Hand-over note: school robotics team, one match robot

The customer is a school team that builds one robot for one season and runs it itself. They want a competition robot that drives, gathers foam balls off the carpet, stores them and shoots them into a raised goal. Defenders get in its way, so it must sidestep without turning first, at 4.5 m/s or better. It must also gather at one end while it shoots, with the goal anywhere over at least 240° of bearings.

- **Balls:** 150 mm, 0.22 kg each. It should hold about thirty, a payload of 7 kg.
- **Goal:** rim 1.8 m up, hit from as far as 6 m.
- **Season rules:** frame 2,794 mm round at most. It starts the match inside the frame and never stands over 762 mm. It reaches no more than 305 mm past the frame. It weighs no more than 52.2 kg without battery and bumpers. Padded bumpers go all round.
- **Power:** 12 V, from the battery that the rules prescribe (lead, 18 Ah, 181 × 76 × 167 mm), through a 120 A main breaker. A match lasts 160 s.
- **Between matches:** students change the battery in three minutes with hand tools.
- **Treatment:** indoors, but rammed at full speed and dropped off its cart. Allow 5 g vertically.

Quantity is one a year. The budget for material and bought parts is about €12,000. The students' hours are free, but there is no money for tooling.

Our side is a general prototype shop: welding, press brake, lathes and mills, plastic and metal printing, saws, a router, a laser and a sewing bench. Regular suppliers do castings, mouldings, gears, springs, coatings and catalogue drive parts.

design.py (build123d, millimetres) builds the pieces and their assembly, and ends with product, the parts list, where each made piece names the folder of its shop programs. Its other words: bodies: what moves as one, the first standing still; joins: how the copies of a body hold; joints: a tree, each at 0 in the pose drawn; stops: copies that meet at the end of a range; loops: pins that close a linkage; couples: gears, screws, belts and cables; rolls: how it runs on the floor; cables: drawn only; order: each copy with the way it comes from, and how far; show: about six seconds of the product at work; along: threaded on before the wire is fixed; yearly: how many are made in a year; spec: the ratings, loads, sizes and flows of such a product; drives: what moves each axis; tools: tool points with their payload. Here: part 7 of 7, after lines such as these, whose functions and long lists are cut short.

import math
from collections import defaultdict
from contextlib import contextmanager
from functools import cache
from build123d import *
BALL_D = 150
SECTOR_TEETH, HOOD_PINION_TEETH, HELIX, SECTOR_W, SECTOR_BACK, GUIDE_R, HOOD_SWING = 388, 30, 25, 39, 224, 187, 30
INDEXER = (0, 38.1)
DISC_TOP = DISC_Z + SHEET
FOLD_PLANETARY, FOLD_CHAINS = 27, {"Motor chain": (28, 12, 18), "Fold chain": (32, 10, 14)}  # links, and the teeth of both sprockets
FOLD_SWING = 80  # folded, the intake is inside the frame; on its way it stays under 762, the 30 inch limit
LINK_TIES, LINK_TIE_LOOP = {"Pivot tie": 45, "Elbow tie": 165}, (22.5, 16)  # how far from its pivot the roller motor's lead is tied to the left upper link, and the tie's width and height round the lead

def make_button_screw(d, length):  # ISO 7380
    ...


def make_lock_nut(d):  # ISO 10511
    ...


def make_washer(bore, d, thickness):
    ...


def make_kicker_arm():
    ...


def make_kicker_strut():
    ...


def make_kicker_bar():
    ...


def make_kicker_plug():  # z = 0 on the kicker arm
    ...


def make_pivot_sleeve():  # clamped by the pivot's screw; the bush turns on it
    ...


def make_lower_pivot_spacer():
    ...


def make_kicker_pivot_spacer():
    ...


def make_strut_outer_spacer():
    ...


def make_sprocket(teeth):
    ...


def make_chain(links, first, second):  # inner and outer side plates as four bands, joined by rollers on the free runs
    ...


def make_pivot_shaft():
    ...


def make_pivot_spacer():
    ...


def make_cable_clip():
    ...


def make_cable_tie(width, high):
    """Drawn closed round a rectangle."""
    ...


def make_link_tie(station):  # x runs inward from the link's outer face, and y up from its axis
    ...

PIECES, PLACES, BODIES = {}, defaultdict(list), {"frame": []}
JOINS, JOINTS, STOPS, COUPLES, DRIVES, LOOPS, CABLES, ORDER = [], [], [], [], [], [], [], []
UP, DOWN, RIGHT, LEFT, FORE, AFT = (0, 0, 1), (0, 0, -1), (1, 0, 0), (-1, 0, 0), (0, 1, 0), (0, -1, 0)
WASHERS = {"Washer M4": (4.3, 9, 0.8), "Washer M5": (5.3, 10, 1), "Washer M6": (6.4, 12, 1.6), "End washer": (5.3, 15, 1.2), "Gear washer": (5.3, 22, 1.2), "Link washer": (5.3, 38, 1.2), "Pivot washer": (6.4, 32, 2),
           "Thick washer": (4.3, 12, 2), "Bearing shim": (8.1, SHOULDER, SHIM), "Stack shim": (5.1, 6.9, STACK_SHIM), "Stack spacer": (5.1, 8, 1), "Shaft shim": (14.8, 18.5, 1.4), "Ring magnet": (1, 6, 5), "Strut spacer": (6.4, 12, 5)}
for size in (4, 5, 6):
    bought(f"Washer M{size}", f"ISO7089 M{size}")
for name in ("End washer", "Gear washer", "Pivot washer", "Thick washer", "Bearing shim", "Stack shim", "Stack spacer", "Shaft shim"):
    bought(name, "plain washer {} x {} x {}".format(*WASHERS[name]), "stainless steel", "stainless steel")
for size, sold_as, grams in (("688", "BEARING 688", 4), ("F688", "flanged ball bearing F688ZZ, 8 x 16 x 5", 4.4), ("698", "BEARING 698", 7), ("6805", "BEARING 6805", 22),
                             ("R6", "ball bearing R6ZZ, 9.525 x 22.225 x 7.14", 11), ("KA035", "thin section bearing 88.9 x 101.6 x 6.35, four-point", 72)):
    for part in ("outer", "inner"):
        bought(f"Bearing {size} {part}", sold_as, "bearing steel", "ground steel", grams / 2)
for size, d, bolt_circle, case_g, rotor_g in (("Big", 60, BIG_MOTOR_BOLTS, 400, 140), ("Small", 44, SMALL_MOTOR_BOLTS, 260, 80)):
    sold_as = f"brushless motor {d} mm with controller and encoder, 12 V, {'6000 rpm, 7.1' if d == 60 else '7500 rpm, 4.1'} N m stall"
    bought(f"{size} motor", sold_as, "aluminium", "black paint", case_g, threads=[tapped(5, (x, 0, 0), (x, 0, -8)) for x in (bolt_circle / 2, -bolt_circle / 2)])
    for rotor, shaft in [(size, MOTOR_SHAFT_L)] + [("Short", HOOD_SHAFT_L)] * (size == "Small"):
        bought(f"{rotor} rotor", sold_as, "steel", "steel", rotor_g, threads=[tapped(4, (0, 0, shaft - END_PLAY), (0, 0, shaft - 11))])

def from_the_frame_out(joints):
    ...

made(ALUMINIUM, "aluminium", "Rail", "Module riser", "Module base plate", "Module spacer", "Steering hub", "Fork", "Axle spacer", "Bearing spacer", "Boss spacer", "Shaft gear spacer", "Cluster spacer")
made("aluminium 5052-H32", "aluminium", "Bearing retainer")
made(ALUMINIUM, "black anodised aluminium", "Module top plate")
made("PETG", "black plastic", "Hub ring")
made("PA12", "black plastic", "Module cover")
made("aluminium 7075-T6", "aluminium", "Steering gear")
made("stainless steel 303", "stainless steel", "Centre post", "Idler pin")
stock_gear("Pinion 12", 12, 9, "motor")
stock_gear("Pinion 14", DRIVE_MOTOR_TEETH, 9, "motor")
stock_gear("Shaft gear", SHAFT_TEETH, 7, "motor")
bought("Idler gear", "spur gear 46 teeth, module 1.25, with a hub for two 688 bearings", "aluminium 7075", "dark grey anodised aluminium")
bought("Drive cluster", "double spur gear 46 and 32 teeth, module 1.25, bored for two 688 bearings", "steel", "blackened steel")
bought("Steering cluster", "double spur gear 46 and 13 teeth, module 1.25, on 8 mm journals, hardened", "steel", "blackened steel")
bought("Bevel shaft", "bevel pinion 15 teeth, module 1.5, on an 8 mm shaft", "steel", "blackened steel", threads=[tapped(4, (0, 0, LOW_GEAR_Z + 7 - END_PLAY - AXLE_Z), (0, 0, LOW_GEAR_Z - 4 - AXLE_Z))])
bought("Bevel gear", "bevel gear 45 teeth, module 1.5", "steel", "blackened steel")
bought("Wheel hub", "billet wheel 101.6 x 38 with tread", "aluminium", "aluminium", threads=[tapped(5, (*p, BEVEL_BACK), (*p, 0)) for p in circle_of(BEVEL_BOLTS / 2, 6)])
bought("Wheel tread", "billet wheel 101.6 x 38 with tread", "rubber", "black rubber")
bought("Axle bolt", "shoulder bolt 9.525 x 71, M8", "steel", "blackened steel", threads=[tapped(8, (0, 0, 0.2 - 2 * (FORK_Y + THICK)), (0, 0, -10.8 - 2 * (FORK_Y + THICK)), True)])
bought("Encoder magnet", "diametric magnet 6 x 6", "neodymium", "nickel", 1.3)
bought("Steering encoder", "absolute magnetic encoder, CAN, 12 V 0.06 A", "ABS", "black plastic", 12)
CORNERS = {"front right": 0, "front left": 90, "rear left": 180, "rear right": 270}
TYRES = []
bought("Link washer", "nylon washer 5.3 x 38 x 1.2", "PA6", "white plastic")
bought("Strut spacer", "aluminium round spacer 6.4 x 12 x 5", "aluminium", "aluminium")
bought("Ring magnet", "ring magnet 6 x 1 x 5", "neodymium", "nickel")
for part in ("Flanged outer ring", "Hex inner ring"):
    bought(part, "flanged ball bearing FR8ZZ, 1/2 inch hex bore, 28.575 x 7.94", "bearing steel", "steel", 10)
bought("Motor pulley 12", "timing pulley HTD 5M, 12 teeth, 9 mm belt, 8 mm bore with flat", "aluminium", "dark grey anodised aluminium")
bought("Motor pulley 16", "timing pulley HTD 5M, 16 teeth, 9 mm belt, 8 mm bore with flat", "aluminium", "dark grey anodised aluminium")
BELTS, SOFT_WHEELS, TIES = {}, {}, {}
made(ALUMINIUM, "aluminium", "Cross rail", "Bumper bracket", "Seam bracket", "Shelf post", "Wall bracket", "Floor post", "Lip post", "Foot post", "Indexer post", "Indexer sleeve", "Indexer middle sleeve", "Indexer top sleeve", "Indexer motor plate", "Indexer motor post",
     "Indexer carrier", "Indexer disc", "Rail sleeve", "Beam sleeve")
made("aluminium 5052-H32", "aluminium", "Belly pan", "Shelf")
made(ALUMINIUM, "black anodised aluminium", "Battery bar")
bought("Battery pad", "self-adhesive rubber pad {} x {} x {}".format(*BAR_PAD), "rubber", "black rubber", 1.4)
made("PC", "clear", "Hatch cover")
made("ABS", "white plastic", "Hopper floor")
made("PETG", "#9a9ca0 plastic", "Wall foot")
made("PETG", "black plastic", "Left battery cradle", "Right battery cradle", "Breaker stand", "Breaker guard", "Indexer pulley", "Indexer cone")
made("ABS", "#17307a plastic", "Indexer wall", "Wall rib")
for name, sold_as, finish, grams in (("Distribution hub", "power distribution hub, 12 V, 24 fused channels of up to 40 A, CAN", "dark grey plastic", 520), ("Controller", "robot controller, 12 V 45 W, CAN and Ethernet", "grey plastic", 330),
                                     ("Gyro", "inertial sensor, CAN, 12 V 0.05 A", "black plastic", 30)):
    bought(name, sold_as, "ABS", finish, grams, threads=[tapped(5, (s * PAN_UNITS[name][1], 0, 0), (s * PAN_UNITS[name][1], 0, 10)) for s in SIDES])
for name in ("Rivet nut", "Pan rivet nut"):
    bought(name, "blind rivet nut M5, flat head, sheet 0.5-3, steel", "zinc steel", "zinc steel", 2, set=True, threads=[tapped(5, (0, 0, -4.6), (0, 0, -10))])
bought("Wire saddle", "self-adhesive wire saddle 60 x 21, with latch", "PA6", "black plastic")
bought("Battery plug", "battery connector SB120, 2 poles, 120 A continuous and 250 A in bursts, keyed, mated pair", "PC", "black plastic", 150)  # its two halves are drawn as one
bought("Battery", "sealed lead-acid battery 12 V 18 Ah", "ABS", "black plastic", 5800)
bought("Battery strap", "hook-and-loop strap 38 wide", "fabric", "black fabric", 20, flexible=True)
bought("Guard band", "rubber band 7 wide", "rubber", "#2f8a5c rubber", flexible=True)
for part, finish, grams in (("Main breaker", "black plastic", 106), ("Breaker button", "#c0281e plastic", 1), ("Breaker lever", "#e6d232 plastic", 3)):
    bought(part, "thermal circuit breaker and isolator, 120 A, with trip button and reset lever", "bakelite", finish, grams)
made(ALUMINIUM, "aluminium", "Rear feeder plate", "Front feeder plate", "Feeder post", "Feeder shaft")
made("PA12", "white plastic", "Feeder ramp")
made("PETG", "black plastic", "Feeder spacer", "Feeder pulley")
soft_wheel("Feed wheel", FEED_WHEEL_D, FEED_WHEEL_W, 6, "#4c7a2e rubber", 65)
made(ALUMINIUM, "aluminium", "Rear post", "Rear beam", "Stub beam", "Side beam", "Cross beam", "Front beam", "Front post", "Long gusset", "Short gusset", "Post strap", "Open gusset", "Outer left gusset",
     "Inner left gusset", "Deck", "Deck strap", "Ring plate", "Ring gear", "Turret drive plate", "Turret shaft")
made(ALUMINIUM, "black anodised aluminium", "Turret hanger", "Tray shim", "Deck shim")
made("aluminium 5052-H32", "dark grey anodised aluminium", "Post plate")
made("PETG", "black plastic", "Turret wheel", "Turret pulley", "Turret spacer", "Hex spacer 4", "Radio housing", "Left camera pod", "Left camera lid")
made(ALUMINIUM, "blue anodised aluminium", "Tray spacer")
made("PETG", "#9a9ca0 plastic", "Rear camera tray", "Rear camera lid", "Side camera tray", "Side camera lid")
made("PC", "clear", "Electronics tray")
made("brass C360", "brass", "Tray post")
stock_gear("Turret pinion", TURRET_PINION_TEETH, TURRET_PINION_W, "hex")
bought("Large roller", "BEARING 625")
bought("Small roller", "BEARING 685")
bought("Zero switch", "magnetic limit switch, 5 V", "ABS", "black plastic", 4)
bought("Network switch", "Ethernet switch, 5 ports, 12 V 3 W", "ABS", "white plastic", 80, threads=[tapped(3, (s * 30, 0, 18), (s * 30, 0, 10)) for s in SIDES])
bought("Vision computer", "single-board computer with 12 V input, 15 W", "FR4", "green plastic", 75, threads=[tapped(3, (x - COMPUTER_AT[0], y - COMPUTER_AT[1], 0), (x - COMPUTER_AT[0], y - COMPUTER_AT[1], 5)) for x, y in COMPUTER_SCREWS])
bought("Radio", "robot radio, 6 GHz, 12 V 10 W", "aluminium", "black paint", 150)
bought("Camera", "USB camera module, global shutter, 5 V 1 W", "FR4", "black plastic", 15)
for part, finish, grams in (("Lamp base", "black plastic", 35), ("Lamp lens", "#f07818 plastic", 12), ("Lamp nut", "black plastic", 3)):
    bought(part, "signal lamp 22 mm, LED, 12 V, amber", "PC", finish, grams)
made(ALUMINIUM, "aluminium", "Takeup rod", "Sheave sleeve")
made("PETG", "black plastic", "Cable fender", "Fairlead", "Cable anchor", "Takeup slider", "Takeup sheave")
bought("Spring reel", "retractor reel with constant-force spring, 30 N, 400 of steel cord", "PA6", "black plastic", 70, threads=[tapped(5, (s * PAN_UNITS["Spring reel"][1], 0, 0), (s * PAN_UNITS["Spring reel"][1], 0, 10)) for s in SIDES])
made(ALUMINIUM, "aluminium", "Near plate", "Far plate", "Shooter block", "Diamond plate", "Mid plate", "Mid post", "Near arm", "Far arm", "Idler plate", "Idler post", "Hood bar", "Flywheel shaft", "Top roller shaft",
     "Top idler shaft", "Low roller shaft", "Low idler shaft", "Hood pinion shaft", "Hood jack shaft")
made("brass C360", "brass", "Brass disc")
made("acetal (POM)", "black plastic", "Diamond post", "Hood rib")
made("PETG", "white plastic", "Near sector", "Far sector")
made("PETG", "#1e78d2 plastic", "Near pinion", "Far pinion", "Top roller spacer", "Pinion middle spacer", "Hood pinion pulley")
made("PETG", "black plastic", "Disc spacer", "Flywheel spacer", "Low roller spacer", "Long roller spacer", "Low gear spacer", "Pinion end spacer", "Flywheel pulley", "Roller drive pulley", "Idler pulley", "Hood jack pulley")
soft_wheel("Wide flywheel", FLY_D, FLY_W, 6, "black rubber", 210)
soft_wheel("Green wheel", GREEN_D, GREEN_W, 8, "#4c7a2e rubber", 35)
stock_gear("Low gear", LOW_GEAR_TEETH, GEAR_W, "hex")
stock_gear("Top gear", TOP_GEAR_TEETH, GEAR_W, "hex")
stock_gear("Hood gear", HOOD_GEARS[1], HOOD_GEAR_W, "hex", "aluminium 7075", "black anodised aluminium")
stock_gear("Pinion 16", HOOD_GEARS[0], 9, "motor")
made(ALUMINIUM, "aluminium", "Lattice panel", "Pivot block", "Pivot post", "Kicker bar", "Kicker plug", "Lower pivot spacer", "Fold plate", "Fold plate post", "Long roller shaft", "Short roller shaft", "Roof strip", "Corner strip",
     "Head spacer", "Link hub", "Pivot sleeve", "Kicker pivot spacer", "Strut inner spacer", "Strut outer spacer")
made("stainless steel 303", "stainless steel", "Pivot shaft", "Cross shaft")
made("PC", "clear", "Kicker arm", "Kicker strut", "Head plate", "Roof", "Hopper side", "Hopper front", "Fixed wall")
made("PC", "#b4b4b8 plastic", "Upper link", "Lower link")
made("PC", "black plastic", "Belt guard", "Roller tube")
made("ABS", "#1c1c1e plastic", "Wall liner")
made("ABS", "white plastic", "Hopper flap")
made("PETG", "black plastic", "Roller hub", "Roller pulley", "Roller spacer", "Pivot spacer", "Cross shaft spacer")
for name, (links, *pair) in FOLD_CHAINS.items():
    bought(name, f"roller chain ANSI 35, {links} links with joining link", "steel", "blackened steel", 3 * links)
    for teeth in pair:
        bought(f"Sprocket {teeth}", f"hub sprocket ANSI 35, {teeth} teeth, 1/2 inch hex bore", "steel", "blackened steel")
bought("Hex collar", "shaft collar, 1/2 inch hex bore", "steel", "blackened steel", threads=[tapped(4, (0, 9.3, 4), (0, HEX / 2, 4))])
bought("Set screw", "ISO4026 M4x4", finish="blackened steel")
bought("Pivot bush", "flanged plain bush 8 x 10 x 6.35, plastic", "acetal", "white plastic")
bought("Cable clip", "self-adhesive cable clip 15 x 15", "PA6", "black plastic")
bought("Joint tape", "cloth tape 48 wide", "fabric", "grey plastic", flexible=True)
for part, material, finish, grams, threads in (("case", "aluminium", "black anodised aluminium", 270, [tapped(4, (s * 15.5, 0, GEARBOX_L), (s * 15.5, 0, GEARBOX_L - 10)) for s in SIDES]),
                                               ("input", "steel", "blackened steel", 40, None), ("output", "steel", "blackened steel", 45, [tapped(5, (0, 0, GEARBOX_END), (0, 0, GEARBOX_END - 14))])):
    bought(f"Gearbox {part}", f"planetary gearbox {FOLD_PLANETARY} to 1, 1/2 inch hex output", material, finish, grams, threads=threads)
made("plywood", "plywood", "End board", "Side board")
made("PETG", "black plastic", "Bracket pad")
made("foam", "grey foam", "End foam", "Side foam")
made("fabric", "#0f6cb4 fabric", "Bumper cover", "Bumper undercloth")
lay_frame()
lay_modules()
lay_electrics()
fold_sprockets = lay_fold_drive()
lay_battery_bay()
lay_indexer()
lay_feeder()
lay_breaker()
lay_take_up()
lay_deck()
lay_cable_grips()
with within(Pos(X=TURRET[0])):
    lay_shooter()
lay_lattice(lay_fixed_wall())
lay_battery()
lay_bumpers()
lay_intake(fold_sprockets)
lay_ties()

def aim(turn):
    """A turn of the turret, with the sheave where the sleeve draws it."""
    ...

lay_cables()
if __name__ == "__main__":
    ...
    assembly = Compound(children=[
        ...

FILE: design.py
        *[at * make_cable_clip() for at in PLACES["Cable clip"]],  # Cable clip
        *[at * make_sprocket(14) for at in PLACES["Sprocket 14"]],  # Sprocket 14
        *[at * make_pivot_spacer() for at in PLACES["Pivot spacer"]],  # Pivot spacer
        *[at * make_pivot_shaft() for at in PLACES["Pivot shaft"]],  # Pivot shaft
        *[at * make_pivot_sleeve() for at in PLACES["Pivot sleeve"]],  # Pivot sleeve
        *[at * make_lower_pivot_spacer() for at in PLACES["Lower pivot spacer"]],  # Lower pivot spacer
        *[at * make_chain(*FOLD_CHAINS["Fold chain"]) for at in PLACES["Fold chain"]],  # Fold chain
        *[at * make_kicker_pivot_spacer() for at in PLACES["Kicker pivot spacer"]],  # Kicker pivot spacer
        *[at * make_kicker_bar() for at in PLACES["Kicker bar"]],  # Kicker bar
        *[at * make_kicker_plug() for at in PLACES["Kicker plug"]],  # Kicker plug
        *[at * make_kicker_arm() for at in PLACES["Kicker arm"]],  # Kicker arm
        *[at * make_washer(*WASHERS["Strut spacer"]) for at in PLACES["Strut spacer"]],  # Strut spacer
        *[at * make_button_screw(6, 35) for at in PLACES["Button screw M6x35"]],  # Button screw M6x35
        *[at * make_lock_nut(6) for at in PLACES["Lock nut M6"]],  # Lock nut M6
        *[at * make_strut_outer_spacer() for at in PLACES["Strut outer spacer"]],  # Strut outer spacer
        *[at * make_kicker_strut() for at in PLACES["Kicker strut"]],  # Kicker strut
        *[at * make_washer(*WASHERS["Pivot washer"]) for at in PLACES["Pivot washer"]],  # Pivot washer
        *[at * make_button_screw(6, 40) for at in PLACES["Button screw M6x40"]],  # Button screw M6x40
        *[at * make_button_screw(6, 30) for at in PLACES["Button screw M6x30"]],  # Button screw M6x30
        *[at * make_button_screw(6, 65) for at in PLACES["Button screw M6x65"]],  # Button screw M6x65
        *[at * make_cable_tie(*TIES["Red beam tie"]) for at in PLACES["Red beam tie"]],  # Red beam tie
        *[at * make_cable_tie(*TIES["Post tie"]) for at in PLACES["Post tie"]],  # Post tie
        *[at * make_link_tie(LINK_TIES["Pivot tie"]) for at in PLACES["Pivot tie"]],  # Pivot tie
        *[at * make_link_tie(LINK_TIES["Elbow tie"]) for at in PLACES["Elbow tie"]],  # Elbow tie
    ])

product = {
    "name": "Turret shooter competition robot",
    "yearly": 1,
    "pieces": {name: PIECES[name] for name in PLACES},
    "bodies": BODIES,
    "joins": JOINS,
    "joints": from_the_frame_out(JOINTS),
    "stops": STOPS,
    "loops": LOOPS,
    "couples": COUPLES,
    "drives": DRIVES,  # rated at the 40 A of a motor's fuse and peak at 80 A, less losses; the hood's current is limited to 16 and 32 A
    "tools": [{"on": "Indexer disc-1", "at": [0, INDEXER[1] + 150, DISC_TOP + BALL_D / 2], "payload_kg": 7}],  # thirty balls, which lie two to three deep over the disc and the floor
    "rolls": {"along": FORE, "wheels": TYRES},
    # Supply: one 12 V rail from the 18 Ah battery, in 13 mm2 through the SB120 plug and the 120 A main breaker to the distribution hub.
    #   The hub measures the total, and the controller holds it to 250 A for two seconds and to 120 A on average.
    #   The breaker's red button cuts every drive; the field's stop signal comes by radio and disables all motor controllers over CAN.
    # Motors: each of the 16 has its controller and encoder inside, a 40 A channel of the hub, and one of LEADS or TURRET_LEADS: 2 x 5.3 mm2 and CAN in and out.
    #   None has a brake: each holds its position with current, and without power its shorted windings only slow it.
    # Controller: 10 A channel, "controller supply"; it is the head of the CAN bus, which ends in the hub with 120 ohms.
    # Steering encoders: 12 V 0.06 A each and CAN, from 5 A channels of the hub. Gyro: 12 V 0.05 A and CAN, from the controller. Both in THIN_LEADS.
    # Network switch 0.25 A and vision computer 1.3 A: 10 A channels, THIN_LEADS. Radio 0.8 A: 10 A channel, RADIO_SUPPLY.
    # 5 V rails: the computer's USB, 0.2 A to each camera (CAMERA_LEADS); the controller's input rail, for the turret's zero switch (ZERO_SWITCH_LEAD).
    #   Homing: the turret creeps clockwise on 5 A until it meets the zero switch or the stop at -70; its soft limits lie 3 degrees inside the stops.
    # Signal lamp: the controller's 12 V lamp output, 0.06 A, by the two cores of LAMP_LEAD.
    # Network: radio to controller (CONTROLLER_NETWORK), radio to switch (NETWORK_LEAD), switch to computer (COMPUTER_NETWORK).
    "cables": CABLES,
    "order": ORDER,
    "show": [
        {"move": {"roll": 400, "intake rollers": -1440, "indexer": -180}, "seconds": 1.5},
        {"move": {"intake": FOLD_SWING, **{f"{corner} steer": 90 for corner in CORNERS}}, "seconds": 1.2},
        {"move": {**aim(25), "hood": HOOD_SWING, "flywheel": 720}, "seconds": 1},
        {"move": {**aim(-65), "hood": 10, "flywheel": 2520, "feeder": -1080, "indexer": -540}, "seconds": 1.8},
        {"move": {**aim(0), "hood": 0, "intake": 0, **{f"{corner} steer": 0 for corner in CORNERS}}, "seconds": 1.2},
    ],
    "spec": {"grams": 60000, "volts": 12},
}
